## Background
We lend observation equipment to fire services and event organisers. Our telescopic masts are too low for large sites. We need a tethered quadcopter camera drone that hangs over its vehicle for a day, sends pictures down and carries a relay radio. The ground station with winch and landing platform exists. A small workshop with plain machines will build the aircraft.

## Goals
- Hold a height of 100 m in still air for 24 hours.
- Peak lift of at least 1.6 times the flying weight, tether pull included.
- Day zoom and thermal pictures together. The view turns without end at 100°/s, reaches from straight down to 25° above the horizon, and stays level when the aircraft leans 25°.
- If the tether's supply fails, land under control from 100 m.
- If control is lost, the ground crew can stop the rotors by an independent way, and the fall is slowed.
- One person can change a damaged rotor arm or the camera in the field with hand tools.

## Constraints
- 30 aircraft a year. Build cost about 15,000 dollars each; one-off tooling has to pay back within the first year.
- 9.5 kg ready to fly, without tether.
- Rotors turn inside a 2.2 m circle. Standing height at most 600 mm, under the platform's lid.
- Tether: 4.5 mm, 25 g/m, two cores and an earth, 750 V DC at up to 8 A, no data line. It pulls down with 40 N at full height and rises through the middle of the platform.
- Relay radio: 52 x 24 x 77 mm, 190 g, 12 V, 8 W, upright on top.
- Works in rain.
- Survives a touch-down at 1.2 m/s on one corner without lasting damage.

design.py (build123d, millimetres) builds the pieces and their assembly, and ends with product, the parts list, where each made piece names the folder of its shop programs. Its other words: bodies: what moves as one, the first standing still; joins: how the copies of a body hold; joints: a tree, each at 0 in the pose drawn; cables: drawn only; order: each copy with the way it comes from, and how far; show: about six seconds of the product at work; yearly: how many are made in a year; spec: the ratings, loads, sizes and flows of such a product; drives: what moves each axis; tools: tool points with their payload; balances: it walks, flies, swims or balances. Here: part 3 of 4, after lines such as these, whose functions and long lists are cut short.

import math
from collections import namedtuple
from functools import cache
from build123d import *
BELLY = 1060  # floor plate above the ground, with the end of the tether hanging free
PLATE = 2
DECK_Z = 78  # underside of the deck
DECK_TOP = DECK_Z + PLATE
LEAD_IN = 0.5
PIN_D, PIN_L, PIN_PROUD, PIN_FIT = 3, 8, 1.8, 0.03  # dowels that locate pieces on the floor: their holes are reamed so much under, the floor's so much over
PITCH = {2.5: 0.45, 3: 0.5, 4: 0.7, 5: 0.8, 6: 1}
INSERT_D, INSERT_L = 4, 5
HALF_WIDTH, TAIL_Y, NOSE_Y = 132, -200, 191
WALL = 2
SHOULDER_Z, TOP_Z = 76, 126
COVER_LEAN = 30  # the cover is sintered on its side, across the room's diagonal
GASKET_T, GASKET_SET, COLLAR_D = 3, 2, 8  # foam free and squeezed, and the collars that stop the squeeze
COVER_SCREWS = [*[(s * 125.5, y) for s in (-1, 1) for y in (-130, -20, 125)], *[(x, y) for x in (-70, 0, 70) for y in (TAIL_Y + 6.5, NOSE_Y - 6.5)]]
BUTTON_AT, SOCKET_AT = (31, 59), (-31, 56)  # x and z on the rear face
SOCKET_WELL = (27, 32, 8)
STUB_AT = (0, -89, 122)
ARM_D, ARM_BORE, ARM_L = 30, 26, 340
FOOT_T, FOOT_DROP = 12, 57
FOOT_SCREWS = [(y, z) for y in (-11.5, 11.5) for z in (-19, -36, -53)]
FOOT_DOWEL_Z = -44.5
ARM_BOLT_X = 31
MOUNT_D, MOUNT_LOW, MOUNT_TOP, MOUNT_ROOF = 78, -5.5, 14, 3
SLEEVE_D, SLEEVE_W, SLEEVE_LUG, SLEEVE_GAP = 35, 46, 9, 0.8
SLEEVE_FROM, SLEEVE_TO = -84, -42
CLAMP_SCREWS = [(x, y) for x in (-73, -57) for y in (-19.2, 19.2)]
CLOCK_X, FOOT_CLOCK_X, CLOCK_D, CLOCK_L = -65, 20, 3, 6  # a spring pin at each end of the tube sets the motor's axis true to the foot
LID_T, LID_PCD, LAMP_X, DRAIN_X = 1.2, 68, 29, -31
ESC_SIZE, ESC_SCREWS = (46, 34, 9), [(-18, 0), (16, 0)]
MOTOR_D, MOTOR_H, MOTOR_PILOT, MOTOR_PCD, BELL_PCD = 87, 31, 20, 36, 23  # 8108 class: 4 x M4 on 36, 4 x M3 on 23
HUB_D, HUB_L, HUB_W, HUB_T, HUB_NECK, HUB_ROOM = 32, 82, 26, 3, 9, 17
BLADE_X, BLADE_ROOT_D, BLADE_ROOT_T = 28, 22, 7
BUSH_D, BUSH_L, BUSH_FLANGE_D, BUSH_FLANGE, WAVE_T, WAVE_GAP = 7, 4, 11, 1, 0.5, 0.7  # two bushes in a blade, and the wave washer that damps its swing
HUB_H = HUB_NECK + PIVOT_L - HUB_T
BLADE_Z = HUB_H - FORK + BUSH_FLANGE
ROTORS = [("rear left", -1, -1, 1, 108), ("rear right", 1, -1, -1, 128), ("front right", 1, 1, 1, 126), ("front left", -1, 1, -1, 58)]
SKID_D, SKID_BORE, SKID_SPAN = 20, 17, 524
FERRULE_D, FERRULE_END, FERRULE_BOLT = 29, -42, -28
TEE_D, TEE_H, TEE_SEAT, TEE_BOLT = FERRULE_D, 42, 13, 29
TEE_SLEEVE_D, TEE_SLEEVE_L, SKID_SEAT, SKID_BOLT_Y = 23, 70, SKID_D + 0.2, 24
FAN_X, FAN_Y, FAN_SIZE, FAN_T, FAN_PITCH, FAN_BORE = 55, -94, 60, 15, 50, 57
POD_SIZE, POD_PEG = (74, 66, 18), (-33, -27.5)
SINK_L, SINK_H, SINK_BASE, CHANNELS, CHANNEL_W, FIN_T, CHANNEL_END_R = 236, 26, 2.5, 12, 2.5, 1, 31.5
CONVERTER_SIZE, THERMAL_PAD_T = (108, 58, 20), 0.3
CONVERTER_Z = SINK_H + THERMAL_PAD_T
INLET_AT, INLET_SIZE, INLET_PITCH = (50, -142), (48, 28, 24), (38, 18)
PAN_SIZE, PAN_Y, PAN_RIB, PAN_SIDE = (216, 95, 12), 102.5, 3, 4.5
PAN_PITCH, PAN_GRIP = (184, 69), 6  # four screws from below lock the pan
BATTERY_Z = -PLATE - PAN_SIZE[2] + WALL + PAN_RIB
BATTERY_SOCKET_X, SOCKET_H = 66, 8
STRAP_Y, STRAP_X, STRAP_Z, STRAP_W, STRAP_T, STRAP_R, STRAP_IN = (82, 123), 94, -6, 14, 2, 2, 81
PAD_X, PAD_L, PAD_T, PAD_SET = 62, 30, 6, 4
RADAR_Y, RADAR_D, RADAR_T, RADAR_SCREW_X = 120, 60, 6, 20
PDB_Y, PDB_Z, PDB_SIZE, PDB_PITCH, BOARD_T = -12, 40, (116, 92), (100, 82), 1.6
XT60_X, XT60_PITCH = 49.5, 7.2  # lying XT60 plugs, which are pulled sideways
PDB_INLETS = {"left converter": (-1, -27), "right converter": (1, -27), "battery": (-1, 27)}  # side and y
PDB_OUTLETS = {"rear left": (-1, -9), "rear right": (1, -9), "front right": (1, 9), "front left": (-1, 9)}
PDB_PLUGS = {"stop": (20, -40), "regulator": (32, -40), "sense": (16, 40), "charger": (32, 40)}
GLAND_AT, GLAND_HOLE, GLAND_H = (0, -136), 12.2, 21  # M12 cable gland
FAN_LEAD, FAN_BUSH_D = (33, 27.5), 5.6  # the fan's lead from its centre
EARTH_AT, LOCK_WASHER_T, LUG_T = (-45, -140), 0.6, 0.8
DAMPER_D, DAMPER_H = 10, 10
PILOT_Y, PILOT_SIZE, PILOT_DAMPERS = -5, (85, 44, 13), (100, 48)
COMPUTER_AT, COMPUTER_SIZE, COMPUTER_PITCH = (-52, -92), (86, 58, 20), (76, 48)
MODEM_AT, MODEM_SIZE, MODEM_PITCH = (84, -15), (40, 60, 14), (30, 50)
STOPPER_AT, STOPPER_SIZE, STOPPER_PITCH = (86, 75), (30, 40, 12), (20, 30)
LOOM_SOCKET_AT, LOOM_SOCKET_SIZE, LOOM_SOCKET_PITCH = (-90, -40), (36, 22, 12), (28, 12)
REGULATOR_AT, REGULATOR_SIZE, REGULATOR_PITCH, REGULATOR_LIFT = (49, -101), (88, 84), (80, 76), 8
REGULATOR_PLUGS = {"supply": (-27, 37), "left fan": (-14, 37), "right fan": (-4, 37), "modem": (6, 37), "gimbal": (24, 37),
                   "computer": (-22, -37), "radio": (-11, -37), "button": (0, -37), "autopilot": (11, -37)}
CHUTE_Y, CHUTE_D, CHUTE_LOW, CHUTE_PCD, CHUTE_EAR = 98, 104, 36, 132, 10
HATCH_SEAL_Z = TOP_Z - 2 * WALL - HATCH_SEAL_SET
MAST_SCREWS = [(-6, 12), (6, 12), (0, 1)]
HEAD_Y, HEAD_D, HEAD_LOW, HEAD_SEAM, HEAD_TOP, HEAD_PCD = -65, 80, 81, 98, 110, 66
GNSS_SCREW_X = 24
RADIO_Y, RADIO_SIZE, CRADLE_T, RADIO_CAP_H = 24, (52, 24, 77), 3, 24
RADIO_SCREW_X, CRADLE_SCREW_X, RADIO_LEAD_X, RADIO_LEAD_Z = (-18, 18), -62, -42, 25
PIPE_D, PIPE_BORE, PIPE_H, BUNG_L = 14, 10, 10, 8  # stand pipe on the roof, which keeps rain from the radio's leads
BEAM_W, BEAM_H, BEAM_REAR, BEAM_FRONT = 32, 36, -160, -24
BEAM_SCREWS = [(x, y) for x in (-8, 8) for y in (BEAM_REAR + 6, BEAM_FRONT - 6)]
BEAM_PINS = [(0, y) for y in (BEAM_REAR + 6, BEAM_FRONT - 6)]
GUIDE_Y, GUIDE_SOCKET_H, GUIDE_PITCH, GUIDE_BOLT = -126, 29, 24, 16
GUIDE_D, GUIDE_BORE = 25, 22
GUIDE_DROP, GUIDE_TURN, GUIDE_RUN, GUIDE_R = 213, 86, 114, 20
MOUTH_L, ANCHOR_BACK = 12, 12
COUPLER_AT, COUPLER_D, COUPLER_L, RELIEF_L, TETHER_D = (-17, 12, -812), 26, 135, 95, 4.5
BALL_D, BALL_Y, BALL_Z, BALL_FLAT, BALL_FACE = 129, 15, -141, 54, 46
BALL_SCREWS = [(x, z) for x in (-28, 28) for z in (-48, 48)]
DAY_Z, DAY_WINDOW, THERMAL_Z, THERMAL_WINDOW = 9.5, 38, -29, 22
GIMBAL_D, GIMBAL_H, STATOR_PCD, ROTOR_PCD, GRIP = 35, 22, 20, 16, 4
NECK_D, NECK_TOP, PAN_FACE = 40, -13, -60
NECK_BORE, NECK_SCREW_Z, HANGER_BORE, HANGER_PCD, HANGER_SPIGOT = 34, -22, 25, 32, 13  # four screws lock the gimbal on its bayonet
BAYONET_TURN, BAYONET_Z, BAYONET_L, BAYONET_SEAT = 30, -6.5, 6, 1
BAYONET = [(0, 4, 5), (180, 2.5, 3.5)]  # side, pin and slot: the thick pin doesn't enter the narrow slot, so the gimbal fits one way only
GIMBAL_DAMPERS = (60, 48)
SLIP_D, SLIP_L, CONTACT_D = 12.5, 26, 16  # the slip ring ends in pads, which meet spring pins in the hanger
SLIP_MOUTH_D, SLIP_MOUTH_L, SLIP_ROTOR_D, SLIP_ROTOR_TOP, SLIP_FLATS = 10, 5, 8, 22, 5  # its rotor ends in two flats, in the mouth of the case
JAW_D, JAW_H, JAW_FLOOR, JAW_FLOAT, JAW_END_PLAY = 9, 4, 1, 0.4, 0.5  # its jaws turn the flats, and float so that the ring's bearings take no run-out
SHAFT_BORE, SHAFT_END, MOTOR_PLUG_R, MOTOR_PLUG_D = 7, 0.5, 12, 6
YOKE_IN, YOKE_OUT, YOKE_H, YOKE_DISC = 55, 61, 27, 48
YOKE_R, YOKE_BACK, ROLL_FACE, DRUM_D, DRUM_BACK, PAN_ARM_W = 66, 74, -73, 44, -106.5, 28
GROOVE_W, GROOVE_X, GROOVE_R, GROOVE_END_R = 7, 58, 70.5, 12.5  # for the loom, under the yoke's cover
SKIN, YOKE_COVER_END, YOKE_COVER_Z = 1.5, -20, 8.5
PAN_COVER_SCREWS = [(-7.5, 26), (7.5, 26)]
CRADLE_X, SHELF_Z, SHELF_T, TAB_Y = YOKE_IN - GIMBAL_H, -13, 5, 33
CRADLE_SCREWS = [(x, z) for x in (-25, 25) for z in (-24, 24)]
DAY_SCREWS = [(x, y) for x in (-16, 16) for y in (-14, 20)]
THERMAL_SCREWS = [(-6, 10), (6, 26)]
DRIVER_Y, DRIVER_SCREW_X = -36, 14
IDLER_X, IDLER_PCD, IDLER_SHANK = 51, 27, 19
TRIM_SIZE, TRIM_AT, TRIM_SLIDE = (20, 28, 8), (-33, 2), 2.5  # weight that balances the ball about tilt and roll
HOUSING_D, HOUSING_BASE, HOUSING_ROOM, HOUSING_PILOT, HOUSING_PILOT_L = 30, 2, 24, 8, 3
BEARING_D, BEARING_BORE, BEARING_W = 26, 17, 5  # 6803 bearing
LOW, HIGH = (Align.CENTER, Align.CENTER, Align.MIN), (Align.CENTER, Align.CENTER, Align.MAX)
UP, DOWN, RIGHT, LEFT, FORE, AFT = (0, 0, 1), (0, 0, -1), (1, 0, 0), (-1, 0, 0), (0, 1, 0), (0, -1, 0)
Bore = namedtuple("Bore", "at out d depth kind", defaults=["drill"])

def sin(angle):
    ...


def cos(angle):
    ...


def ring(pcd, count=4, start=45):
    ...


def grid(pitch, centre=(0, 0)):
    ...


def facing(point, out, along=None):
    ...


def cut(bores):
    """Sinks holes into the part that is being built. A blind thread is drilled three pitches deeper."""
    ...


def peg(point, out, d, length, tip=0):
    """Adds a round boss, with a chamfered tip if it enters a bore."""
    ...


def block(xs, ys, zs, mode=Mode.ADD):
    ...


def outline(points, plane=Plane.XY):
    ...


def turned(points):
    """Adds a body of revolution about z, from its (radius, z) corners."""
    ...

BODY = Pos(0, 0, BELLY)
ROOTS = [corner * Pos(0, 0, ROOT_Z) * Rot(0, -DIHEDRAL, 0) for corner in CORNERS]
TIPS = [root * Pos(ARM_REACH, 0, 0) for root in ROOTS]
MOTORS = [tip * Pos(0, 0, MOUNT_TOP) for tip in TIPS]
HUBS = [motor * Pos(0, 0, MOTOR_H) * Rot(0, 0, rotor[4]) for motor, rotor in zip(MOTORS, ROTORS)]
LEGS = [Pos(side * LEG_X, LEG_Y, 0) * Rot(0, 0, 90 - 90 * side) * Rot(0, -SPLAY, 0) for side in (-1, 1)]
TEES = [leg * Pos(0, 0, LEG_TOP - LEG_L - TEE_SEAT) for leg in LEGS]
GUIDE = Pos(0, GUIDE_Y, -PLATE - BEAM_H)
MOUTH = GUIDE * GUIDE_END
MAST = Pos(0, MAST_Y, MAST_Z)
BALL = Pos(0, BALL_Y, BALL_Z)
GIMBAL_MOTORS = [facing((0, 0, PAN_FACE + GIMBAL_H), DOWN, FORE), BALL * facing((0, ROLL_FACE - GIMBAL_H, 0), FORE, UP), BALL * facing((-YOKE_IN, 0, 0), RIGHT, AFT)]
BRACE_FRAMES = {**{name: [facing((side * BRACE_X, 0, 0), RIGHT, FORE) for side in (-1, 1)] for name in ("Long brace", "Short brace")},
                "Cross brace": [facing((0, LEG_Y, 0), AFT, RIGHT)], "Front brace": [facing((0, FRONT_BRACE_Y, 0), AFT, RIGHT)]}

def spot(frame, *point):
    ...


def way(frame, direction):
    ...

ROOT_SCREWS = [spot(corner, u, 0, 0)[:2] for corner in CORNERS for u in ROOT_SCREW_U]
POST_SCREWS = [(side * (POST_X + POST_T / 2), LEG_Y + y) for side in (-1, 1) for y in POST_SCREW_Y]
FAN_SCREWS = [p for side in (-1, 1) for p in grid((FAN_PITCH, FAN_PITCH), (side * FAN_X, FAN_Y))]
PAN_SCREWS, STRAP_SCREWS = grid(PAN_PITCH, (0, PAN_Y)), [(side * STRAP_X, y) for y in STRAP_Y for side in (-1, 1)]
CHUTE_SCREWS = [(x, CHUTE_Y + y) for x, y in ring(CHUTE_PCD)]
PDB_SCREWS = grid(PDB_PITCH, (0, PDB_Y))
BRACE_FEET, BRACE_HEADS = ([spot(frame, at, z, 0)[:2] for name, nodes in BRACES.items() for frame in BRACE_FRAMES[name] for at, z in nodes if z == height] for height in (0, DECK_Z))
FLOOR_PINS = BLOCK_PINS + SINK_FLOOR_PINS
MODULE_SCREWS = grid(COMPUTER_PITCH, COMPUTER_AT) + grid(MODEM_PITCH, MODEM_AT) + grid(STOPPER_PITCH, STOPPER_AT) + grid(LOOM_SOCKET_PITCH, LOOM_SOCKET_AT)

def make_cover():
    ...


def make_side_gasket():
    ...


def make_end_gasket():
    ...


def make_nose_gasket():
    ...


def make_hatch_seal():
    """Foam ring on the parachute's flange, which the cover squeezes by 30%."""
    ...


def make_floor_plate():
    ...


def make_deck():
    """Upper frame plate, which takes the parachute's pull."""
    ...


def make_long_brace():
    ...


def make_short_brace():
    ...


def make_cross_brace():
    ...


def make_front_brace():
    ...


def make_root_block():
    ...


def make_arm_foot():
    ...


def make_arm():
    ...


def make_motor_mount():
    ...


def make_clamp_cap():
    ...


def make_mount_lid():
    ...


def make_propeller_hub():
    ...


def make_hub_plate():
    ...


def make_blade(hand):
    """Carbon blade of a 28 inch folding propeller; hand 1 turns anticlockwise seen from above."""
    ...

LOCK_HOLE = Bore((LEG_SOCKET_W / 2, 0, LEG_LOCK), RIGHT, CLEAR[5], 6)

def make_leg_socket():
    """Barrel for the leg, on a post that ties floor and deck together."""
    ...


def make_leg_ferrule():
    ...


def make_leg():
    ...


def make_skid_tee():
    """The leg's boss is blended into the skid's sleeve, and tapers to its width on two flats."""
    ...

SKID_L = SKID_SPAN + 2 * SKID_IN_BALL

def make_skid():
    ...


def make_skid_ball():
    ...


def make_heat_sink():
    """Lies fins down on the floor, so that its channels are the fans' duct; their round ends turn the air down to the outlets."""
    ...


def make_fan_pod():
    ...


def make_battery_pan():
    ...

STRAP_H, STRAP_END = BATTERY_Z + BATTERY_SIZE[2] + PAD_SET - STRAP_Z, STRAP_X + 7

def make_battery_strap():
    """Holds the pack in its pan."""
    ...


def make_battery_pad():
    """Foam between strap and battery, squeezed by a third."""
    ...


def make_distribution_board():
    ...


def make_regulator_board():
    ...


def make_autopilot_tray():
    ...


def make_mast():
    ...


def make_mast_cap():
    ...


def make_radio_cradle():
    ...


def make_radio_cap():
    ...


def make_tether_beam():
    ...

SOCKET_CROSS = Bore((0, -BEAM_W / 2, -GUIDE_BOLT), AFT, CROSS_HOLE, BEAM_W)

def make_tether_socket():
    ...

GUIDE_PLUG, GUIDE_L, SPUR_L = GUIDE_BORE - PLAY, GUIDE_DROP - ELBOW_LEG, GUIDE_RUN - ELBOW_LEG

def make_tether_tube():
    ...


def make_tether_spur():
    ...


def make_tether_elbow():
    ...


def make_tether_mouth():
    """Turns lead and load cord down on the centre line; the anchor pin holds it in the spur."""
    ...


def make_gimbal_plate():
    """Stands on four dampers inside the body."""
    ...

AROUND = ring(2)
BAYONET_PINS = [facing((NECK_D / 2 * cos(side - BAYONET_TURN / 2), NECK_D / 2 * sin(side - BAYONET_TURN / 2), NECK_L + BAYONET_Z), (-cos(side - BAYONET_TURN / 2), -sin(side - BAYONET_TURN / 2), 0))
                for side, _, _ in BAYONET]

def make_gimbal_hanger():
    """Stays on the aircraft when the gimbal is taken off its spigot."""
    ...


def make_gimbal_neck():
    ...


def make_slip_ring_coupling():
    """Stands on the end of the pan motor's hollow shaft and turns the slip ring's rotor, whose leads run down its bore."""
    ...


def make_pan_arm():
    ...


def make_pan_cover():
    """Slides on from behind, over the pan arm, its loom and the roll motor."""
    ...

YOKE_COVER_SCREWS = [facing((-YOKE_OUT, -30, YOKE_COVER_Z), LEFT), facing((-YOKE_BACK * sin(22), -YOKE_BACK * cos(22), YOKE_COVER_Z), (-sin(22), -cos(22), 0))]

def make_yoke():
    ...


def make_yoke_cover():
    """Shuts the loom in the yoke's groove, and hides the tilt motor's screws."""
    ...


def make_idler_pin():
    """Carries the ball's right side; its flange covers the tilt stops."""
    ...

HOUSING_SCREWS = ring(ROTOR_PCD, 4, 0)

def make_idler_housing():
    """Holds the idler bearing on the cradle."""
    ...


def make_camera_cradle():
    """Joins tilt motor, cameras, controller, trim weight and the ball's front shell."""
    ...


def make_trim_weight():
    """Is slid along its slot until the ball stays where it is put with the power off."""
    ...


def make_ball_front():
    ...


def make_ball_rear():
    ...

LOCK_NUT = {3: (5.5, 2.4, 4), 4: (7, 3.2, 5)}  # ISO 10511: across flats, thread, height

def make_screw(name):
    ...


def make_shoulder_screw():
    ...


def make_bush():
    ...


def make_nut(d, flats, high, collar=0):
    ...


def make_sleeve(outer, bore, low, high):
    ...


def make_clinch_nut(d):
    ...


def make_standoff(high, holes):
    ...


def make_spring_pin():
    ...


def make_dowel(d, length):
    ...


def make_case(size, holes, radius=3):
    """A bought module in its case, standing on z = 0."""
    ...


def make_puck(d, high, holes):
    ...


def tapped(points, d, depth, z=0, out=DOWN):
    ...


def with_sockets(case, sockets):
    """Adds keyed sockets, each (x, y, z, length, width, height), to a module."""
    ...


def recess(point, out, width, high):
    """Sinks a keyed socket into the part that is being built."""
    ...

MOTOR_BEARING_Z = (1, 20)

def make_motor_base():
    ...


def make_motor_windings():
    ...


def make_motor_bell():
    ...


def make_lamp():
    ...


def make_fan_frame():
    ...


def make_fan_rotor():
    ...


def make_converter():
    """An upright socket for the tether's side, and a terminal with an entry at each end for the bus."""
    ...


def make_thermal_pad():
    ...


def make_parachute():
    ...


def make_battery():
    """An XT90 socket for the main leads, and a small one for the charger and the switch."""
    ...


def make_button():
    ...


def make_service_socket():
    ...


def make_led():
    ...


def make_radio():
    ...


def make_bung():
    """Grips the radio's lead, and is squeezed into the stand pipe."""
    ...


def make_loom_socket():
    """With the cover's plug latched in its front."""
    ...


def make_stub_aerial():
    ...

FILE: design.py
def make_gland():
    """Body, seal and dome nut, tightened on the 4 mm lead."""
    with BuildPart() as part:
        turned([(3.9, -7), (5.3, -7), (6, -6.3), (6, 0), (7.5, 0), (7.5, 1), (6.2, 1), (6.2, 13), (7.2, 13), (7.2, 16), (6.4, 19.3), (4.7, GLAND_H), (2.1, GLAND_H), (2.1, 5), (3.9, 5)])
        for low, high in ((1, 5), (6, 13.4)):
            with BuildSketch(Plane.XY.offset(low)):
                RegularPolygon(7.5, 6, major_radius=False)
                Circle(5, mode=Mode.SUBTRACT)
            extrude(amount=high - low)
    return part.part


def make_earth_lug():
    with BuildPart() as part:
        peg((0, 0, 0), UP, 8, LUG_T)
        block((-8, 0), (-1.8, 1.8), (0, LUG_T))
        peg((-7, 0, 1.6), LEFT, 3, 6)
        cut([Bore((0, 0, 0), DOWN, 4.3, LUG_T)])
    return part.part


def make_coupler():
    """In-line plug under its ribbed bend relief."""
    r, ground = COUPLER_D / 2, -BELLY - COUPLER_AT[2]
    ribs = [p for k in range(11, -1, -1) for p in ((4.5, 8 * k + 7), (6.5, 8 * k + 5.5), (6.5, 8 * k + 2.5), (4.5, 8 * k + 1))]
    with BuildPart() as part:
        turned([(0, RELIEF_L), *ribs, (r - 4, -1), (r - 2, -8), (r - 1.5, -48), (r, -50), (r, -88), (r - 1, -89), (r, -90), (r, 12 - COUPLER_L), (r - 3, 3 - COUPLER_L), (4, -COUPLER_L),
                (TETHER_D / 2, -COUPLER_L - 6), (TETHER_D / 2, ground), (0, ground)])
    return part.part


STATOR_HOLES = tapped(ring(STATOR_PCD), 2.5, 5)
ROTOR_HOLES = tapped(ring(ROTOR_PCD), 2.5, 4.8, GIMBAL_H, UP)


def make_gimbal_stator():
    r = GIMBAL_D / 2
    with BuildPart() as part:
        turned([(5.05, 0), (r - 0.5, 0), (r, 0.5), (r, 6), (8, 6), (8, 7.5), (14, 7.5), (14, 16), (5.05, 16)])
        cut(STATOR_HOLES)
        recess((MOTOR_PLUG_R, 0, 0), DOWN, 4.5, 4.5)
    return part.part


def make_gimbal_rotor():
    r = GIMBAL_D / 2
    with BuildPart() as part:
        turned([(SHAFT_BORE / 2, SHAFT_END), (5, SHAFT_END), (5, 16.1), (14.4, 16.1), (14.4, 6.5), (r, 6.5), (r, GIMBAL_H - 0.5), (r - 0.5, GIMBAL_H), (SHAFT_BORE / 2, GIMBAL_H)])
        cut(ROTOR_HOLES)
    return part.part


def make_slip_ring():
    """The case, with the brushes, which stands still in the neck."""
    shank, pads = SLIP_D / 2 - 0.05, CONTACT_D / 2
    with BuildPart() as part:
        turned([(0, 0), (shank - LEAD_IN, 0), (shank, LEAD_IN), (shank, GRIP), (7.3, GRIP), (7.3, SLIP_L - 2), (pads, SLIP_L - 2), (pads, SLIP_L), (0, SLIP_L)])
        cut([Bore((0, 0, 0), DOWN, SLIP_MOUTH_D, SLIP_MOUTH_L), Bore((0, 0, 0), DOWN, SLIP_ROTOR_D + 0.1, SLIP_ROTOR_TOP + 0.1)])
    return part.part


SLIP_TOP = PAN_FACE + GIMBAL_H + SLIP_L
SLIP_ROTOR_TIP = JAW_FLOOR + JAW_END_PLAY - SHAFT_END


def make_slip_ring_rotor():
    """Turns in the case's own bearings; its leads leave the tip, between the flats."""
    flat, r = SLIP_FLATS / 2, SLIP_ROTOR_D / 2
    flank = [(flat - LEAD_IN, SLIP_ROTOR_TIP), (flat, SLIP_ROTOR_TIP + LEAD_IN), (flat, SLIP_MOUTH_L), (2 * r, SLIP_MOUTH_L), (2 * r, SLIP_ROTOR_TIP)]
    with BuildPart() as part:
        peg((0, 0, SLIP_ROTOR_TOP), DOWN, SLIP_ROTOR_D, SLIP_ROTOR_TOP - SLIP_ROTOR_TIP)
        for side in (-1, 1):
            extrude(outline([(side * y, z) for y, z in flank], Plane.YZ), amount=r, both=True, mode=Mode.SUBTRACT)
    return part.part


def make_gimbal_socket():
    """Hangs by its flange in the hanger, with its spring pins pressed on the slip ring's pads."""
    body, reach = HANGER_BORE / 2 - 0.1, DAMPER_H + PLATE - SLIP_TOP
    with BuildPart() as part:
        turned([(0, 2 - reach), (body - LEAD_IN, 2 - reach), (body, 2 + LEAD_IN - reach), (body, 0), (body + 1.2, 0), (body + 1.2, 1.5), (0, 1.5)])
        with Locations((0, 0, -reach)), GridLocations(2.5, 2.5, 4, 3):
            Cylinder(0.5, 2, align=LOW)
    return with_sockets(part.part, [(0, 0, 1.5, 16, 7, 4)])


DAY_HOLES = tapped(DAY_SCREWS, 2.5, 4, SHELF_Z)
THERMAL_HOLES = tapped(THERMAL_SCREWS, 2.5, 4, SHELF_Z - SHELF_T, UP)


def make_day_camera():
    with BuildPart() as part:
        block((-20.5, 20.5), (-30, 28), (SHELF_Z, 2 * DAY_Z - SHELF_Z))
        chamfer(part.edges().filter_by(Axis.Y).group_by(Axis.Z)[-1], 5)
        peg((0, 28, DAY_Z), FORE, 36, 13.5, 1)
        cut([*DAY_HOLES, Bore((0, 41.5, DAY_Z), FORE, 30, 2)])
        recess((0, -30, 24), AFT, 6, 6)
    return part.part


def make_thermal_camera():
    with BuildPart() as part:
        block((-11, 11), (4, 31), (THERMAL_Z - 11, THERMAL_Z + 11))
        peg((0, 31, THERMAL_Z), FORE, 19, 10.5, 1)
        cut([*THERMAL_HOLES, Bore((0, 41.5, THERMAL_Z), FORE, 14, 1.5)])
        recess((0, 4, THERMAL_Z), AFT, 6, 6)
    return part.part


def make_gimbal_driver():
    with BuildPart() as part:
        block((-19, 19), (DRIVER_Y - BOARD_T, DRIVER_Y), (-17, 17))
        for zs in ((-15, -6), (-4, 4), (6, 15)):
            block((-9, 9), (DRIVER_Y - 5, DRIVER_Y - BOARD_T), zs)
        cut(Bore((x, DRIVER_Y, 0), FORE, 2.4, BOARD_T) for x in (-DRIVER_SCREW_X, DRIVER_SCREW_X))
    return part.part


ESC_HOLES = tapped(ESC_SCREWS, 3, 5.5)
RADAR_HOLES = tapped([(-RADAR_SCREW_X, 0), (RADAR_SCREW_X, 0)], 3, 4)
GNSS_HOLES = tapped([(-GNSS_SCREW_X, 0), (GNSS_SCREW_X, 0)], 3, 5)
RADIO_HOLES = tapped([(x, 0) for x in RADIO_SCREW_X], 4, 8)
COMPUTER_HOLES, MODEM_HOLES, STOPPER_HOLES, LOOM_SOCKET_HOLES, INLET_HOLES = (
    tapped(grid(pitch), 3, 5) for pitch in (COMPUTER_PITCH, MODEM_PITCH, STOPPER_PITCH, LOOM_SOCKET_PITCH, INLET_PITCH))
DAMPER_HOLES, LONG_STANDOFF_HOLES, SHORT_STANDOFF_HOLES = (tapped([(0, 0)], 3, depth) + tapped([(0, 0)], 3, depth, high, UP) for high, depth in ((DAMPER_H, 3.5), (PDB_Z, 8), (REGULATOR_LIFT, 4)))


# ---------------------------------------------------------------- places of all copies
def each(frames, points, z=0, out=UP):
    """One place for every point in every frame."""
    return [frame * facing((x, y, z), out) for frame in frames for x, y in points]


HOME = [Location()]
SIDES = (-1, 1)
HEAD = MAST * Pos(0, HEAD_Y, 0)
PAN_MOTOR, ROLL_MOTOR = GIMBAL_MOTORS[:2]
IDLER = BALL * Pos(YOKE_OUT, 0, 0) * Rot(0, 90, 0) * Rot(0, 0, 90)
HOUSING = BALL * facing((CRADLE_X, 0, 0), RIGHT)
TRIM = BALL * facing((CRADLE_X, *TRIM_AT), RIGHT, FORE)
NECK = Pos(0, 0, PAN_FACE + 1)
SLIP = Pos(0, 0, PAN_FACE + GIMBAL_H)
BLADE_PLACES = [[hub * Rot(0, 0, turn) * Pos(0, 0, BLADE_Z) for turn in (0, 180)] for hub in HUBS]
BLADE_ROOTS = [blade * Pos(BLADE_X, 0, 0) for pair in BLADE_PLACES for blade in pair]
REAR_FACE = Pos(0, TAIL_Y, 0) * Rot(90, 0, 0)
WELL = REAR_FACE * Pos(*SOCKET_AT, -SOCKET_WELL[2])
PLACES = {
    "Floor plate": HOME, "Deck": [Pos(0, 0, DECK_Z)], "Cover": [Rot(COVER_LEAN, 0, 0)], **BRACE_FRAMES,
    "Floor pin": each(HOME, FLOOR_PINS, -PIN_PROUD) + each(HOME, BEAM_PINS, PIN_PROUD - PLATE, DOWN),
    "Side gasket": [Location(), Pos(0, 0, GASKET_T) * Rot(0, 180, 0)], "End gasket": HOME, "Nose gasket": HOME,
    "Cover insert": each(HOME, COVER_SCREWS, 0, DOWN),
    "Root block": ROOTS, "Arm foot": ROOTS, "Arm": [root * Pos(FOOT_T, 0, 0) * Rot(0, 90, 0) for root in ROOTS],
    "Foot dowel": [root * facing((-6, 0, FOOT_DOWEL_Z), RIGHT) for root in ROOTS],
    "Arm nut": each(ROOTS, [(ARM_BOLT_X, 0)], -ARM_D / 2, DOWN),
    "Motor mount": TIPS, "Clocking pin": each(TIPS, [(CLOCK_X, 0)], SLEEVE_D / 2) + each(ROOTS, [(FOOT_CLOCK_X, 0)], ARM_D / 2),
    "Clamp cap": [tip * Pos(SLEEVE_FROM, 0, 0) * Rot(180, 0, 0) for tip in TIPS],
    "Mount lid": [tip * Pos(0, 0, MOUNT_LOW) for tip in TIPS], "Speed controller": [tip * Pos(0, 0, MOUNT_LOW) for tip in TIPS],
    "Red lamp": each(TIPS[:2], [(LAMP_X, 0)], MOUNT_LOW), "Green lamp": each(TIPS[2:], [(LAMP_X, 0)], MOUNT_LOW),
    "Motor base": MOTORS, "Motor windings": MOTORS, "Motor bell": [hub * Pos(0, 0, -MOTOR_H) for hub in HUBS], "Motor bearing": [motor * Pos(0, 0, z) for motor in MOTORS for z in MOTOR_BEARING_Z],
    "Propeller hub": HUBS, "Hub plate": [hub * Pos(0, 0, HUB_H) for hub in HUBS],
    "Blade CCW": [blade for pair in BLADE_PLACES[0::2] for blade in pair], "Blade CW": [blade for pair in BLADE_PLACES[1::2] for blade in pair],
    "Blade bush": [root * facing((0, 0, z), out) for root in BLADE_ROOTS for z, out in ((0, DOWN), (BLADE_ROOT_T, UP))],
    "Blade washer": each(BLADE_ROOTS, [(0, 0)], BLADE_ROOT_T + BUSH_FLANGE), "Blade bolt": each(BLADE_ROOTS, [(0, 0)], HUB_H + HUB_T - BLADE_Z),
    "Blade nut": each(BLADE_ROOTS, [(0, 0)], HUB_NECK - BLADE_Z, DOWN),
    "Leg socket": LEGS, "Leg ferrule": LEGS, "Leg": [tee * Pos(0, 0, TEE_SEAT) for tee in TEES], "Skid tee": TEES,
    "Skid": [tee * Pos(0, -SKID_L / 2, 0) * Rot(-90, 0, 0) for tee in TEES],
    "Skid ball": [tee * facing((0, end * SKID_SPAN / 2, 0), (0, end, 0)) for tee in TEES for end in SIDES],
    "Leg nut": [place for leg, tee, s in zip(LEGS, TEES, SIDES) for place in (leg * facing((0, s * FERRULE_D / 2, FERRULE_BOLT), (0, s, 0)), tee * facing((0, s * FERRULE_D / 2, TEE_BOLT), (0, s, 0)))],
    "Skid nut": [tee * facing((-TEE_SLEEVE_D / 2, SKID_BOLT_Y, 0), LEFT) for tee in TEES],
    "Heat sink": [Pos(0, FAN_Y, 0)], "Thermal pad": [Pos(s * FAN_X, FAN_Y, SINK_H) for s in SIDES], "Converter": [Pos(s * FAN_X, FAN_Y, CONVERTER_Z) for s in SIDES],
    "Tether inlet": [Pos(*INLET_AT)], "Fan pod": [Pos(s * FAN_X, FAN_Y, -PLATE) for s in SIDES],
    "Fan frame": [Pos(s * FAN_X, FAN_Y, -PLATE) * Rot(180, 0, 0) for s in SIDES], "Fan rotor": [Pos(s * FAN_X, FAN_Y, -PLATE) * Rot(180, 0, 0) for s in SIDES],
    "Battery pan": [Pos(0, PAN_Y, -PLATE)], "Pan nut": each(HOME, PAN_SCREWS), "Battery": [Pos(0, PAN_Y, BATTERY_Z)],
    "Battery strap": [Pos(0, y, STRAP_Z) for y in STRAP_Y], "Battery pad": [Pos(s * PAD_X, y, STRAP_Z + STRAP_H) for y in STRAP_Y for s in SIDES], "Strap insert": each(HOME, STRAP_SCREWS, STRAP_Z),
    "Altimeter": [Pos(0, RADAR_Y, -PLATE - PAN_SIZE[2]) * Rot(180, 0, 0)],
    "Long standoff": each(HOME, PDB_SCREWS), "Distribution board": [Pos(0, PDB_Y, PDB_Z)],
    "Short standoff": each(HOME, grid(REGULATOR_PITCH, REGULATOR_AT), DECK_TOP), "Regulator board": [Pos(*REGULATOR_AT, DECK_TOP + REGULATOR_LIFT)],
    "Damper": each(HOME, grid(GIMBAL_DAMPERS)) + each(HOME, grid(PILOT_DAMPERS, (0, PILOT_Y)), DECK_TOP),
    "Autopilot tray": [Pos(0, PILOT_Y, DECK_TOP + DAMPER_H)], "Autopilot": [Pos(0, PILOT_Y, DECK_TOP + DAMPER_H + PLATE)],
    "Computer": [Pos(*COMPUTER_AT, DECK_TOP)], "Modem": [Pos(*MODEM_AT, DECK_TOP)], "Stop receiver": [Pos(*STOPPER_AT, DECK_TOP)], "Loom socket": [Pos(*LOOM_SOCKET_AT, DECK_TOP)],
    "Parachute": [Pos(0, CHUTE_Y, DECK_TOP)], "Parachute lid": [Pos(0, CHUTE_Y, TOP_Z - 4)], "Parachute nut": each(HOME, CHUTE_SCREWS, DECK_Z, DOWN), "Hatch seal": [Pos(0, CHUTE_Y, HATCH_SEAL_Z)],
    "Mast": [MAST], "Mast insert": each([MAST], MAST_SCREWS, 0, DOWN), "Mast cap": [HEAD * Pos(0, 0, HEAD_SEAM)], "Satellite receiver": [HEAD * Pos(0, 0, HEAD_LOW + WALL)],
    "Radio cradle": [Pos(0, RADIO_Y, TOP_Z)], "Cradle insert": each(HOME, [(CRADLE_SCREW_X, RADIO_Y)], TOP_Z, DOWN),
    "Radio": [Pos(0, RADIO_Y, TOP_Z + CRADLE_T)], "Radio cap": [Pos(0, RADIO_Y, TOP_Z + CRADLE_T + RADIO_SIZE[2])],
    "Lead bung": [Pos(RADIO_LEAD_X, RADIO_Y, TOP_Z + PIPE_H)], "Stub aerial": [Pos(*STUB_AT)], "Aerial nut": [facing((*STUB_AT[:2], STUB_AT[2] - 8), DOWN)],
    "Main button": [REAR_FACE * Pos(*BUTTON_AT)], "Button nut": [REAR_FACE * facing((*BUTTON_AT, -WALL), DOWN)],
    "Service socket": [WELL * Pos(0, -4, 0)], "Socket nut": [WELL * facing((0, -4, -WALL), DOWN)], "Status lamp": [WELL * Pos(0, 11, -WALL - 1)],
    "Tether beam": [GUIDE], "Tether socket": [GUIDE], "Tether tube": [GUIDE * Pos(0, 0, -GUIDE_L)], "Tether elbow": [GUIDE * Pos(0, 0, -GUIDE_DROP)],
    "Tether spur": [MOUTH * Rot(90, 0, 0)], "Tether mouth": [MOUTH], "Cable gland": [Pos(*GLAND_AT)], "Gland nut": [Pos(*GLAND_AT, -PLATE) * Rot(180, 0, 90)],
    "Tether nut": [GUIDE * facing((0, BEAM_W / 2, -GUIDE_BOLT), FORE)], "Anchor pin": [MOUTH * facing((-12.5, -ANCHOR_BACK, 0), RIGHT)], "Tether coupler": [Pos(*COUPLER_AT)],
    "Earth lock washer": [Pos(*EARTH_AT)], "Earth lug": [Pos(*EARTH_AT, LOCK_WASHER_T)], "Earth nut": [Pos(*EARTH_AT, LOCK_WASHER_T + LUG_T)],
    "Gimbal plate": [Pos(0, 0, DAMPER_H)], "Gimbal hanger": [Pos(0, 0, NECK_TOP)], "Gimbal socket": [Pos(0, 0, DAMPER_H + PLATE)],
    "Gimbal neck": [NECK], "Bayonet pin": [NECK * BAYONET_PINS[0]], "Key pin": [NECK * BAYONET_PINS[1]], "Gimbal stator": GIMBAL_MOTORS, "Gimbal rotor": GIMBAL_MOTORS,
    "Slip ring": [SLIP], "Slip ring rotor": [SLIP], "Slip ring coupling": [SLIP * Pos(0, 0, -SHAFT_END)],
    "Pan arm": [BALL], "Pan cover": [BALL], "Yoke": [BALL], "Yoke cover": [BALL], "Idler pin": [IDLER], "Idler housing": [HOUSING],
    "Idler inner ring": [BALL * facing((IDLER_X, 0, 0), LEFT)], "Idler outer ring": [BALL * facing((IDLER_X, 0, 0), LEFT)],
    "Trim insert": [TRIM], "Trim weight": [TRIM],
    "Camera cradle": [BALL], "Ball front": [BALL], "Ball rear": [BALL], "Day camera": [BALL], "Thermal camera": [BALL], "Gimbal driver": [BALL],
    "Day window": [BALL * facing((0, BALL_FACE - 2, DAY_Z), FORE)], "Thermal window": [BALL * facing((0, BALL_FACE - 2, THERMAL_Z), FORE)],
}
# Every screw in metal that has no lock nut goes in with medium thread locker
SCREWS = {
    "Floor screw": ("ISO7380 M4x8", each(HOME, ROOT_SCREWS + POST_SCREWS, -PLATE, DOWN)),
    "Deck screw": ("ISO7380 M4x8", each(HOME, ROOT_SCREWS + POST_SCREWS, DECK_TOP)),
    "Brace screw": ("ISO7380 M3x6", each(HOME, BRACE_FEET, -PLATE, DOWN) + each(HOME, BRACE_HEADS, DECK_TOP)),
    "Cover screw": ("ISO7380 M3x8", each(HOME, COVER_SCREWS, -PLATE, DOWN)),
    "Foot screw": ("ISO4762 M3x16", [root * facing((FOOT_T - 3, y, z), RIGHT) for root in ROOTS for y, z in FOOT_SCREWS]),
    "Arm bolt": ("ISO7380 M4x35", each(ROOTS, [(ARM_BOLT_X, 0)], ARM_D / 2)),
    "Clamp screw": ("ISO4762 M3x20", each(TIPS, CLAMP_SCREWS, SLEEVE_LUG)),
    "Motor screw": ("ISO4762 M4x8", each(TIPS, ring(MOTOR_PCD), MOUNT_TOP - MOUNT_ROOF, DOWN)),
    "Lid screw": ("ISO7380 M3x6", each(TIPS, ring(LID_PCD), MOUNT_LOW - LID_T, DOWN)),
    "Controller screw": ("ISO7380 M3x6", each(TIPS, ESC_SCREWS, MOUNT_LOW - LID_T, DOWN)),
    "Hub screw": ("ISO7380 M3x30", each(HUBS, ring(BELL_PCD), HUB_H + HUB_T)),
    "Leg lock screw": ("ISO4762 M5x16", [leg * facing(LOCK_HOLE.at, RIGHT) for leg in LEGS]),
    "Leg bolt": ("ISO7380 M4x35", [place for leg, tee, s in zip(LEGS, TEES, SIDES) for place in (leg * facing((0, -s * FERRULE_D / 2, FERRULE_BOLT), (0, -s, 0)), tee * facing((0, -s * FERRULE_D / 2, TEE_BOLT), (0, -s, 0)))]),
    "Skid bolt": ("ISO7380 M3x30", [tee * facing((TEE_SLEEVE_D / 2, SKID_BOLT_Y, 0), RIGHT) for tee in TEES]),
    "Fan screw": ("ISO7380 M3x25", each(HOME, FAN_SCREWS, 1 - PLATE - POD_SIZE[2], DOWN)),
    "Converter screw": ("ISO4762 M3x10", each(HOME, FAN_SCREWS, CONVERTER_Z + 4)),
    "Inlet screw": ("ISO7380 M3x6", each(HOME, grid(INLET_PITCH, INLET_AT), -PLATE, DOWN)),
    "Strap screw": ("ISO7380 M3x6", each(HOME, STRAP_SCREWS, STRAP_Z + STRAP_T)),

    "Pan screw": ("ISO7380 M3x10", each(HOME, PAN_SCREWS, -PLATE - PAN_GRIP, DOWN)),
    "Altimeter screw": ("ISO7380 M3x5", each(HOME, [(s * RADAR_SCREW_X, RADAR_Y) for s in SIDES], WALL - PLATE - PAN_SIZE[2])),
    "Standoff screw": ("ISO7380 M3x6", each(HOME, PDB_SCREWS, -PLATE, DOWN)),
    "Board screw": ("ISO7380 M3x5", each(HOME, PDB_SCREWS, PDB_Z + BOARD_T) + each(HOME, grid(REGULATOR_PITCH, REGULATOR_AT), DECK_TOP + REGULATOR_LIFT + BOARD_T)),
    "Damper screw": ("ISO7380 M3x5", each(HOME, grid(GIMBAL_DAMPERS), -PLATE, DOWN) + each(HOME, grid(GIMBAL_DAMPERS), DAMPER_H + PLATE) + each(HOME, grid(PILOT_DAMPERS, (0, PILOT_Y)), DECK_TOP + DAMPER_H + PLATE)),
    "Module screw": ("ISO7380 M3x6", each(HOME, MODULE_SCREWS, DECK_Z, DOWN)),
    "Post screw": ("ISO7380 M3x5", each(HOME, grid(PILOT_DAMPERS, (0, PILOT_Y)) + grid(REGULATOR_PITCH, REGULATOR_AT), DECK_Z, DOWN)),
    "Parachute screw": ("ISO7380 M4x16", each(HOME, CHUTE_SCREWS, DECK_TOP + CHUTE_EAR)),
    "Mast screw": ("ISO7380 M3x8", each([MAST], MAST_SCREWS, -4, DOWN)),
    "Mast cap screw": ("TAPPING 2.2x9.5", each([HEAD], ring(HEAD_PCD, 3, 30), HEAD_SEAM - 4, DOWN)),
    "Receiver screw": ("ISO7380 M3x6", each([HEAD], [(s * GNSS_SCREW_X, 0) for s in SIDES], HEAD_LOW, DOWN)),
    "Cradle screw": ("ISO7380 M3x8", each(HOME, [(CRADLE_SCREW_X, RADIO_Y)], TOP_Z - 4, DOWN)),
    "Radio screw": ("ISO7380 M4x12", each(HOME, [(x, RADIO_Y) for x in RADIO_SCREW_X], TOP_Z - 4, DOWN)),
    "Beam screw": ("ISO7380 M4x10", each(HOME, BEAM_SCREWS)),
    "Socket screw": ("ISO4762 M3x30", each([GUIDE], grid((GUIDE_PITCH, GUIDE_PITCH)), 5 - GUIDE_SOCKET_H, DOWN)),
    "Tether bolt": ("ISO7380 M4x40", [GUIDE * facing(SOCKET_CROSS.at, AFT)]),
    "Earth screw": ("ISO7380 M4x10", each(HOME, [EARTH_AT], -PLATE, DOWN)),
    "Hanger screw": ("ISO4762 M2.5x6", each(HOME, ring(HANGER_PCD), DAMPER_H + PLATE)),
    "Neck screw": ("ISO7380 M3x8", [facing((x * NECK_D / 2, y * NECK_D / 2, NECK_SCREW_Z), (x, y, 0)) for x, y in AROUND]),
    "Stator screw": ("ISO4762 M2.5x8", each(GIMBAL_MOTORS, ring(STATOR_PCD), -GRIP, DOWN)),
    "Rotor screw": ("ISO4762 M2.5x8", each(GIMBAL_MOTORS, ring(ROTOR_PCD), GIMBAL_H + GRIP)),
    "Pan cover screw": ("ISO7380 M2.5x10", [BALL * facing((x, DRUM_BACK, z), AFT) for x, z in PAN_COVER_SCREWS]),
    "Yoke cover screw": ("ISO7380 M2.5x6", [BALL * screw * Pos(0, 0, SKIN) for screw in YOKE_COVER_SCREWS]),
    "Idler screw": ("ISO7380 M2.5x6", each([IDLER], ring(IDLER_PCD, 3, 0), SKIN)),
    "Trim screw": ("ISO7380 M3x12", [TRIM * Pos(0, 0, TRIM_SIZE[2])]),
    "Housing screw": ("TAPPING 2.2x9.5", each([HOUSING], HOUSING_SCREWS, HOUSING_BASE)),
    "Day camera screw": ("ISO4762 M2.5x8", each([BALL], DAY_SCREWS, SHELF_Z - SHELF_T, DOWN)),
    "Thermal camera screw": ("ISO4762 M2.5x5", each([BALL], THERMAL_SCREWS, SHELF_Z - 3)),
    "Driver screw": ("TAPPING 2.2x6.5", [BALL * facing((s * DRIVER_SCREW_X, DRIVER_Y - BOARD_T, 0), AFT) for s in SIDES]),
    "Tab screw": ("TAPPING 2.9x9.5", [BALL * facing((x, TAB_Y - 3, z), AFT) for x, z in CRADLE_SCREWS]),
    "Ball screw": ("TAPPING 2.9x13", [BALL * facing((x, -4, z), AFT) for x, z in BALL_SCREWS]),
}
PLACES.update({name: places for name, (_, places) in SCREWS.items()})


def copies(name, shape=None):
    shape = make_screw(SCREWS[name][0]) if shape is None else shape
    return [BODY * place * shape for place in PLACES[name]]


if __name__ == "__main__":
    insert = make_sleeve(INSERT_D, 3, -INSERT_L, 0)
    lock_nut = {d: make_nut(d, *sizes) for d, sizes in LOCK_NUT.items()}
    assembly = Compound(children=[
        *copies("Floor plate", make_floor_plate()),  # Floor plate
        *copies("Deck", make_deck()),  # Deck
        *copies("Long brace", make_long_brace()),  # Long brace
        *copies("Short brace", make_short_brace()),  # Short brace
        *copies("Cross brace", make_cross_brace()),  # Cross brace
        *copies("Front brace", make_front_brace()),  # Front brace
        *copies("Floor pin", make_dowel(PIN_D, PIN_L)),  # Floor pin
        *copies("Cover", make_cover()),  # Cover
        *copies("Side gasket", make_side_gasket()),  # Side gasket
        *copies("End gasket", make_end_gasket()),  # End gasket
        *copies("Nose gasket", make_nose_gasket()),  # Nose gasket
        *copies("Hatch seal", make_hatch_seal()),  # Hatch seal
        *copies("Cover insert", insert),  # Cover insert
        *copies("Root block", make_root_block()),  # Root block
        *copies("Arm foot", make_arm_foot()),  # Arm foot
        *copies("Arm", make_arm()),  # Arm
        *copies("Foot dowel", make_dowel(4, 24)),  # Foot dowel
        *copies("Arm nut", make_nut(4, *LOCK_NUT[4][:2])),  # Arm nut
        *copies("Motor mount", make_motor_mount()),  # Motor mount
        *copies("Clocking pin", make_spring_pin()),  # Clocking pin
        *copies("Clamp cap", make_clamp_cap()),  # Clamp cap
        *copies("Mount lid", make_mount_lid()),  # Mount lid
        *copies("Speed controller", make_case(ESC_SIZE, ESC_HOLES)),  # Speed controller
        *copies("Red lamp", make_lamp()),  # Red lamp
        *copies("Green lamp", make_lamp()),  # Green lamp
        *copies("Motor base", make_motor_base()),  # Motor base
        *copies("Motor windings", make_motor_windings()),  # Motor windings
        *copies("Motor bell", make_motor_bell()),  # Motor bell
        *copies("Motor bearing", make_sleeve(24, 15, 0, 5)),  # Motor bearing
        *copies("Propeller hub", make_propeller_hub()),  # Propeller hub
        *copies("Hub plate", make_hub_plate()),  # Hub plate
        *copies("Blade CCW", make_blade(1)),  # Blade CCW
        *copies("Blade CW", make_blade(-1)),  # Blade CW
        *copies("Blade bush", make_bush()),  # Blade bush
        *copies("Blade washer", make_sleeve(10, 5.3, 0, WAVE_T)),  # Blade washer
        *copies("Blade bolt", make_shoulder_screw()),  # Blade bolt
        *copies("Blade nut", lock_nut[4]),  # Blade nut
        *copies("Leg socket", make_leg_socket()),  # Leg socket
        *copies("Leg ferrule", make_leg_ferrule()),  # Leg ferrule
        *copies("Leg", make_leg()),  # Leg
        *copies("Skid tee", make_skid_tee()),  # Skid tee
        *copies("Skid", make_skid()),  # Skid
        *copies("Skid ball", make_skid_ball()),  # Skid ball
        *copies("Leg nut", lock_nut[4]),  # Leg nut
        *copies("Skid nut", lock_nut[3]),  # Skid nut
        *copies("Heat sink", make_heat_sink()),  # Heat sink
        *copies("Thermal pad", make_thermal_pad()),  # Thermal pad
        *copies("Converter", make_converter()),  # Converter
        *copies("Tether inlet", with_sockets(make_case(INLET_SIZE, INLET_HOLES), [(-4, 0, INLET_SIZE[2], 34, 9, 5), (18, 6, INLET_SIZE[2], 7, 7, 5)])),  # Tether inlet
        *copies("Fan pod", make_fan_pod()),  # Fan pod
        *copies("Fan frame", make_fan_frame()),  # Fan frame
        *copies("Fan rotor", make_fan_rotor()),  # Fan rotor
        *copies("Battery pan", make_battery_pan()),  # Battery pan
        *copies("Pan nut", make_clinch_nut(3)),  # Pan nut
        *copies("Battery", make_battery()),  # Battery
        *copies("Battery strap", make_battery_strap()),  # Battery strap
        *copies("Battery pad", make_battery_pad()),  # Battery pad
        *copies("Strap insert", insert),  # Strap insert
        *copies("Altimeter", make_puck(RADAR_D, RADAR_T, RADAR_HOLES)),  # Altimeter
        *copies("Long standoff", make_standoff(PDB_Z, LONG_STANDOFF_HOLES)),  # Long standoff
        *copies("Distribution board", make_distribution_board()),  # Distribution board
        *copies("Short standoff", make_standoff(REGULATOR_LIFT, SHORT_STANDOFF_HOLES)),  # Short standoff
        *copies("Regulator board", make_regulator_board()),  # Regulator board
        *copies("Damper", make_puck(DAMPER_D, DAMPER_H, DAMPER_HOLES)),  # Damper
        *copies("Autopilot tray", make_autopilot_tray()),  # Autopilot tray
        *copies("Autopilot", with_sockets(make_case(PILOT_SIZE, []), [(0, y, PILOT_SIZE[2], 80, 7, 4) for y in (-15, 15)])),  # Autopilot
        *copies("Computer", with_sockets(make_case(COMPUTER_SIZE, COMPUTER_HOLES), [(6, 0, COMPUTER_SIZE[2], 60, 9, 3)])),  # Computer
        *copies("Modem", with_sockets(make_case(MODEM_SIZE, MODEM_HOLES), [(0, y, MODEM_SIZE[2], 28, 9, 3) for y in (-20, 20)])),  # Modem
        *copies("Stop receiver", with_sockets(make_case(STOPPER_SIZE, STOPPER_HOLES), [(0, -8, STOPPER_SIZE[2], 18, 7, 3)])),  # Stop receiver
        *copies("Loom socket", make_loom_socket()),  # Loom socket
        *copies("Parachute", make_parachute()),  # Parachute
        *copies("Parachute lid", make_puck(CHUTE_D, 5, [])),  # Parachute lid
        *copies("Parachute nut", make_clinch_nut(4)),  # Parachute nut
        *copies("Mast", make_mast()),  # Mast
        *copies("Mast insert", insert),  # Mast insert
        *copies("Mast cap", make_mast_cap()),  # Mast cap
        *copies("Satellite receiver", make_puck(56, 16, GNSS_HOLES)),  # Satellite receiver
        *copies("Radio cradle", make_radio_cradle()),  # Radio cradle
        *copies("Cradle insert", insert),  # Cradle insert
        *copies("Radio", make_radio()),  # Radio
        *copies("Radio cap", make_radio_cap()),  # Radio cap
        *copies("Lead bung", make_bung()),  # Lead bung
        *copies("Stub aerial", make_stub_aerial()),  # Stub aerial
        *copies("Aerial nut", make_nut(6, 10, 3)),  # Aerial nut
        *copies("Main button", make_button()),  # Main button
        *copies("Button nut", make_nut(22, 25, 3)),  # Button nut
        *copies("Service socket", make_service_socket()),  # Service socket
        *copies("Socket nut", make_nut(16, 19, 3)),  # Socket nut
        *copies("Status lamp", make_led()),  # Status lamp
        *copies("Tether beam", make_tether_beam()),  # Tether beam
        *copies("Tether socket", make_tether_socket()),  # Tether socket
        *copies("Tether tube", make_tether_tube()),  # Tether tube
        *copies("Tether elbow", make_tether_elbow()),  # Tether elbow
        *copies("Tether spur", make_tether_spur()),  # Tether spur
        *copies("Tether mouth", make_tether_mouth()),  # Tether mouth
        *copies("Cable gland", make_gland()),  # Cable gland
        *copies("Gland nut", make_nut(12, 18, 5)),  # Gland nut
        *copies("Tether nut", lock_nut[4]),  # Tether nut
        *copies("Anchor pin", make_dowel(4, GUIDE_D)),  # Anchor pin
        *copies("Tether coupler", make_coupler()),  # Tether coupler
        *copies("Earth lock washer", make_sleeve(8, 4.3, 0, LOCK_WASHER_T)),  # Earth lock washer
        *copies("Earth lug", make_earth_lug()),  # Earth lug
        *copies("Earth nut", lock_nut[4]),  # Earth nut
        *copies("Gimbal plate", make_gimbal_plate()),  # Gimbal plate
        *copies("Gimbal hanger", make_gimbal_hanger()),  # Gimbal hanger
        *copies("Gimbal socket", make_gimbal_socket()),  # Gimbal socket
        *copies("Gimbal neck", make_gimbal_neck()),  # Gimbal neck
        *copies("Bayonet pin", make_dowel(BAYONET[0][1], BAYONET_L)),  # Bayonet pin
        *copies("Key pin", make_dowel(BAYONET[1][1], BAYONET_L)),  # Key pin
        *copies("Gimbal stator", make_gimbal_stator()),  # Gimbal stator
        *copies("Gimbal rotor", make_gimbal_rotor()),  # Gimbal rotor
        *copies("Slip ring", make_slip_ring()),  # Slip ring
        *copies("Slip ring rotor", make_slip_ring_rotor()),  # Slip ring rotor
        *copies("Slip ring coupling", make_slip_ring_coupling()),  # Slip ring coupling
        *copies("Pan arm", make_pan_arm()),  # Pan arm
        *copies("Pan cover", make_pan_cover()),  # Pan cover
        *copies("Yoke", make_yoke()),  # Yoke
        *copies("Yoke cover", make_yoke_cover()),  # Yoke cover
        *copies("Idler pin", make_idler_pin()),  # Idler pin
        *copies("Idler housing", make_idler_housing()),  # Idler housing
        *copies("Idler inner ring", make_sleeve(19.9, BEARING_BORE, 0, BEARING_W)),  # Idler inner ring
        *copies("Idler outer ring", make_sleeve(BEARING_D, 20, 0, BEARING_W)),  # Idler outer ring
        *copies("Camera cradle", make_camera_cradle()),  # Camera cradle
        *copies("Trim insert", insert),  # Trim insert
        *copies("Trim weight", make_trim_weight()),  # Trim weight
        *copies("Ball front", make_ball_front()),  # Ball front
        *copies("Ball rear", make_ball_rear()),  # Ball rear
        *copies("Day camera", make_day_camera()),  # Day camera
        *copies("Thermal camera", make_thermal_camera()),  # Thermal camera
        *copies("Gimbal driver", make_gimbal_driver()),  # Gimbal driver
        *copies("Day window", make_puck(DAY_WINDOW, 2, [])),  # Day window
        *copies("Thermal window", make_puck(THERMAL_WINDOW, 2, [])),  # Thermal window
        *copies("Floor screw"),  # Floor screw
        *copies("Deck screw"),  # Deck screw
        *copies("Brace screw"),  # Brace screw
        *copies("Cover screw"),  # Cover screw
        *copies("Foot screw"),  # Foot screw
        *copies("Arm bolt"),  # Arm bolt
        *copies("Clamp screw"),  # Clamp screw
        *copies("Motor screw"),  # Motor screw
        *copies("Lid screw"),  # Lid screw
        *copies("Controller screw"),  # Controller screw
        *copies("Hub screw"),  # Hub screw
        *copies("Leg lock screw"),  # Leg lock screw
        *copies("Leg bolt"),  # Leg bolt
        *copies("Skid bolt"),  # Skid bolt
        *copies("Fan screw"),  # Fan screw
        *copies("Converter screw"),  # Converter screw
        *copies("Inlet screw"),  # Inlet screw
        *copies("Strap screw"),  # Strap screw
        *copies("Pan screw"),  # Pan screw
        *copies("Altimeter screw"),  # Altimeter screw
        *copies("Standoff screw"),  # Standoff screw
        *copies("Board screw"),  # Board screw
        *copies("Damper screw"),  # Damper screw
        *copies("Module screw"),  # Module screw
        *copies("Post screw"),  # Post screw
        *copies("Parachute screw"),  # Parachute screw
        *copies("Mast screw"),  # Mast screw
        *copies("Mast cap screw"),  # Mast cap screw
        *copies("Receiver screw"),  # Receiver screw
        *copies("Cradle screw"),  # Cradle screw
        *copies("Radio screw"),  # Radio screw
        *copies("Beam screw"),  # Beam screw
        *copies("Socket screw"),  # Socket screw
        *copies("Tether bolt"),  # Tether bolt
        *copies("Earth screw"),  # Earth screw
        *copies("Hanger screw"),  # Hanger screw
        *copies("Neck screw"),  # Neck screw
        *copies("Stator screw"),  # Stator screw
        *copies("Rotor screw"),  # Rotor screw
        *copies("Pan cover screw"),  # Pan cover screw
        *copies("Yoke cover screw"),  # Yoke cover screw
        *copies("Idler screw"),  # Idler screw
        *copies("Trim screw"),  # Trim screw
        *copies("Housing screw"),  # Housing screw
        *copies("Day camera screw"),  # Day camera screw
        *copies("Thermal camera screw"),  # Thermal camera screw
        *copies("Driver screw"),  # Driver screw
        *copies("Tab screw"),  # Tab screw
        *copies("Ball screw"),  # Ball screw
    ])


# ---------------------------------------------------------------- product
def all_of(name, part=0, parts=1):
    """The names of a piece's copies, or of one of several equal lots of them."""
    count = len(PLACES[name]) // parts
    return [f"{name}-{part * count + k + 1}" for k in range(count)]


def world(frame, *point):
    return [round(v, 3) for v in spot(BODY * frame, *point)]


def put(names, direction=UP, travel=40, frame=Location()):
    return {"put": [names] if isinstance(names, str) else names, "from": [round(v, 5) for v in way(frame, direction)], "travel": travel}


def first(*names):
    return {"put": list(names)}


def group(name, *steps):
    return {"group": name, "steps": list(steps)}


def made(name, material, finish):
    return {name: {"folder": name.lower().replace(" ", "_"), "material": material, "finish": finish}}


def threads(holes):
    return [{"male": False, "d": h.d, "pitch": PITCH[h.d], "from": list(h.at), "to": [a - h.depth * o for a, o in zip(h.at, h.out)]} for h in holes]


def thread(male, d, pitch, start, end):
    return [{"male": male, "d": d, "pitch": pitch, "from": [0, 0, start], "to": [0, 0, end]}]


def unit(name, material, finish, grams, tapped_holes=None):
    return {"bought": name, "material": material, "finish": finish, "grams": grams, **({"threads": tapped_holes} if tapped_holes else {})}


def cable(d, finish, *corners, bodies=None):
    """A cable along straight runs, with bends of three and a half diameters at the corners."""
    points, through = [Vector(*c) + Vector(0, 0, BELLY) for c in corners], []
    runs = [b - a for a, b in zip(points, points[1:])]
    for k, point in enumerate(points):
        body = bodies[k] if bodies else "frame"
        before, after = runs[max(k - 1, 0)], runs[min(k, len(runs) - 1)]
        turn = math.radians(before.get_angle(after))
        room = min(before.length * (0.9 if k == 1 else 0.49), after.length * (0.9 if k == len(runs) - 1 else 0.49))
        back = min(3.5 * d * math.tan(turn / 2) + 1, room)
        ends = [(point, after)] if turn < 0.02 else [(point - before.normalized() * back, before), (point + after.normalized() * back, after)]
        through += [[body, [round(v, 2) for v in at], [round(v, 4) for v in along.normalized()]] for at, along in ends]
    return {"d": d, "finish": finish, "through": through}


def ribbon(colours, d, *corners, bodies=None):
    """Wires that run side by side, lying flat across the aircraft wherever they can."""
    points, wires = [Vector(*c) for c in corners], [[] for _ in colours]
    runs = [(b - a).normalized() for a, b in zip(points, points[1:])]
    across = Vector(RIGHT if abs(runs[0].X) < 0.5 else AFT)
    for point, before, after in zip(points, runs[:1] + runs, runs + runs[-1:]):
        along = (before + after).normalized()
        if abs(along.X) < 0.5:
            across = Vector(math.copysign(1, across.X), 0, 0)
        across = (across - along * across.dot(along)).normalized()
        for k, wire in enumerate(wires):
            wire.append(tuple(point + across * 1.1 * d * (k - (len(wires) - 1) / 2)))
    return [cable(d, colour, *wire, bodies=bodies) for colour, wire in zip(colours, wires)]


def hanging(d, finish, *points):
    """A cable that hangs in a smooth curve through its points."""
    points = [Vector(*p) + Vector(0, 0, BELLY) for p in points]
    runs = [(b - a).normalized() for a, b in zip(points, points[1:])]
    ways = [runs[0], *[(a + b).normalized() for a, b in zip(runs, runs[1:])], runs[-1]]
    return {"d": d, "finish": finish, "through": [["frame", [round(v, 2) for v in p], [round(v, 4) for v in w]] for p, w in zip(points, ways)]}


def joined(*runs):
    return {**runs[0], "through": [point for run in runs for point in run["through"]]}


def xt60(name, pole, out=0):
    """Where the plus (0) or minus (1) lead leaves a lying plug of the distribution board, or a point further out."""
    (side, y), hand = (PDB_INLETS[name], 1) if name in PDB_INLETS else (PDB_OUTLETS[name], -1)
    return side * (XT60_X + 6 + out), PDB_Y + y - side * hand * XT60_PITCH * (0.5 - pole), PDB_Z + BOARD_T + 4.2


def on_board(name, lift=0):
    x, y = PDB_PLUGS[name]
    return x, PDB_Y + y, PDB_Z + BOARD_T + lift


def on_regulator(name, lift=0):
    x, y = REGULATOR_PLUGS[name]
    return REGULATOR_AT[0] + x, REGULATOR_AT[1] + y, DECK_TOP + REGULATOR_LIFT + BOARD_T + lift


def plugged(name):
    return on_regulator(name), on_regulator(name, 12)


def on_socket(x, y, z):
    return LOOM_SOCKET_AT[0] + x, LOOM_SOCKET_AT[1] + y, DECK_TOP + z


def fan_lead(x, window_x, plug):
    """From a fan through the bush in its pod, and up through the deck's window to the regulator board."""
    bush = (x + FAN_LEAD[0], FAN_Y + FAN_LEAD[1])
    return ribbon(SUPPLY, 1.2, (x + FAN_SIZE / 2, FAN_Y + 8, -9), (bush[0], FAN_Y + 14, -9), (*bush, -9), (*bush, 12), (bush[0], GAP_Y, 22), (window_x, GAP_Y, 66), (window_x, -50, 76), (window_x, -50, 106), *plugged(plug)[::-1])


def converter_lead(side, name, pole):
    """A U from a converter's terminal to its plug."""
    end = xt60(name, pole)
    wide = end[1] - PDB_Y - PDB_INLETS[name][1]
    start = (FAN_Y + 20 - wide, CONVERTER_Z + CONVERTER_SIZE[2] + 4)
    return cable(4, SUPPLY[pole], (side * (FAN_X + 8), *start), (side * (100 + wide), *start), (side * (100 + wide), *end[1:]), end)


def arm_lead(k, pole):
    """From an outlet, over the leads beside it, to one speed controller."""
    name, i, j, _, _ = ROTORS[k]
    start = xt60(name, pole)
    wide = j * (PDB_Y + PDB_OUTLETS[name][1] - start[1])
    return cable(3.6, SUPPLY[pole], start, (i * (100 + wide), *start[1:]), (i * (100 + wide), start[1] + 26 * j, 62), (i * (84 + wide), 100 * j, 60), *down_the_arm(k, -1.25 * i * j * wide, -1))


def battery_lead(pole):
    """Its loop lets the pack down 120 below the belly, where it is unplugged."""
    start, socket = xt60("battery", pole), (-BATTERY_SOCKET_X, PAN_Y + 11 * (0.5 - pole))
    x, y = -102 + 6 * pole, 126 - 8 * pole
    return cable(5, SUPPLY[pole], start, (x, *start[1:]), (x, 60, 22 + 6 * pole), (x, y, 22 + 6 * pole), (x, y, 72), (*socket, 72), (*socket, BATTERY_TOP))


def pack_loop(shift):
    """The same for the thin leads at the pack's other end."""
    return [(96 + shift, 56, 24), (96 + shift, 124 + shift, 24), (96 + shift, 124 + shift, 46), (BATTERY_SOCKET_X, PAN_Y + shift, 46), (BATTERY_SOCKET_X, PAN_Y + shift, BATTERY_TOP)]


def down_the_arm(k, y, z):
    """From the root block, past the cross bolt and along the arm to the speed controller."""
    return [spot(ROOTS[k], -48, y, z), spot(ROOTS[k], 90, y, z), spot(TIPS[k], -80, y / 2, 2 + z), spot(TIPS[k], -23, y / 2, 1.5 + 0.3 * z)]


def throttle_lead(k, i, j):
    """From the autopilot through a window of the deck to one speed controller."""
    socket, window = (i * 36, PILOT_Y + 15 * j), (i * 80, 24) if j > 0 else (i * 50, -50)
    return cable(2.2, GREY, (*socket, PILOT_TOP), (*socket, 116), (*window, 104), (*window, 72), (i * 74, 110 * j, 68), *down_the_arm(k, 4, 3.6))


def swung(across, z):
    return across * cos(32), -across * sin(32), z


def in_ball(*points):
    return [spot(BALL, *p) for p in points]


def gimbal_loom(strands, *stops):
    """Wires of the gimbal's flat loom, each a colour and its place across, along stops of (body, point, the way across)."""
    return [cable(1.1, colour, *in_ball(*[Vector(point) + Vector(across) * 1.2 * place for _, point, across in stops]), bodies=[stop[0] for stop in stops]) for colour, place in strands]


def tilt_socket(shift):
    return [("roll", (-GROOVE_X - 1.5, shift - MOTOR_PLUG_R, 0), UP), ("roll", (1 - YOKE_IN, shift - MOTOR_PLUG_R, 0), UP)]
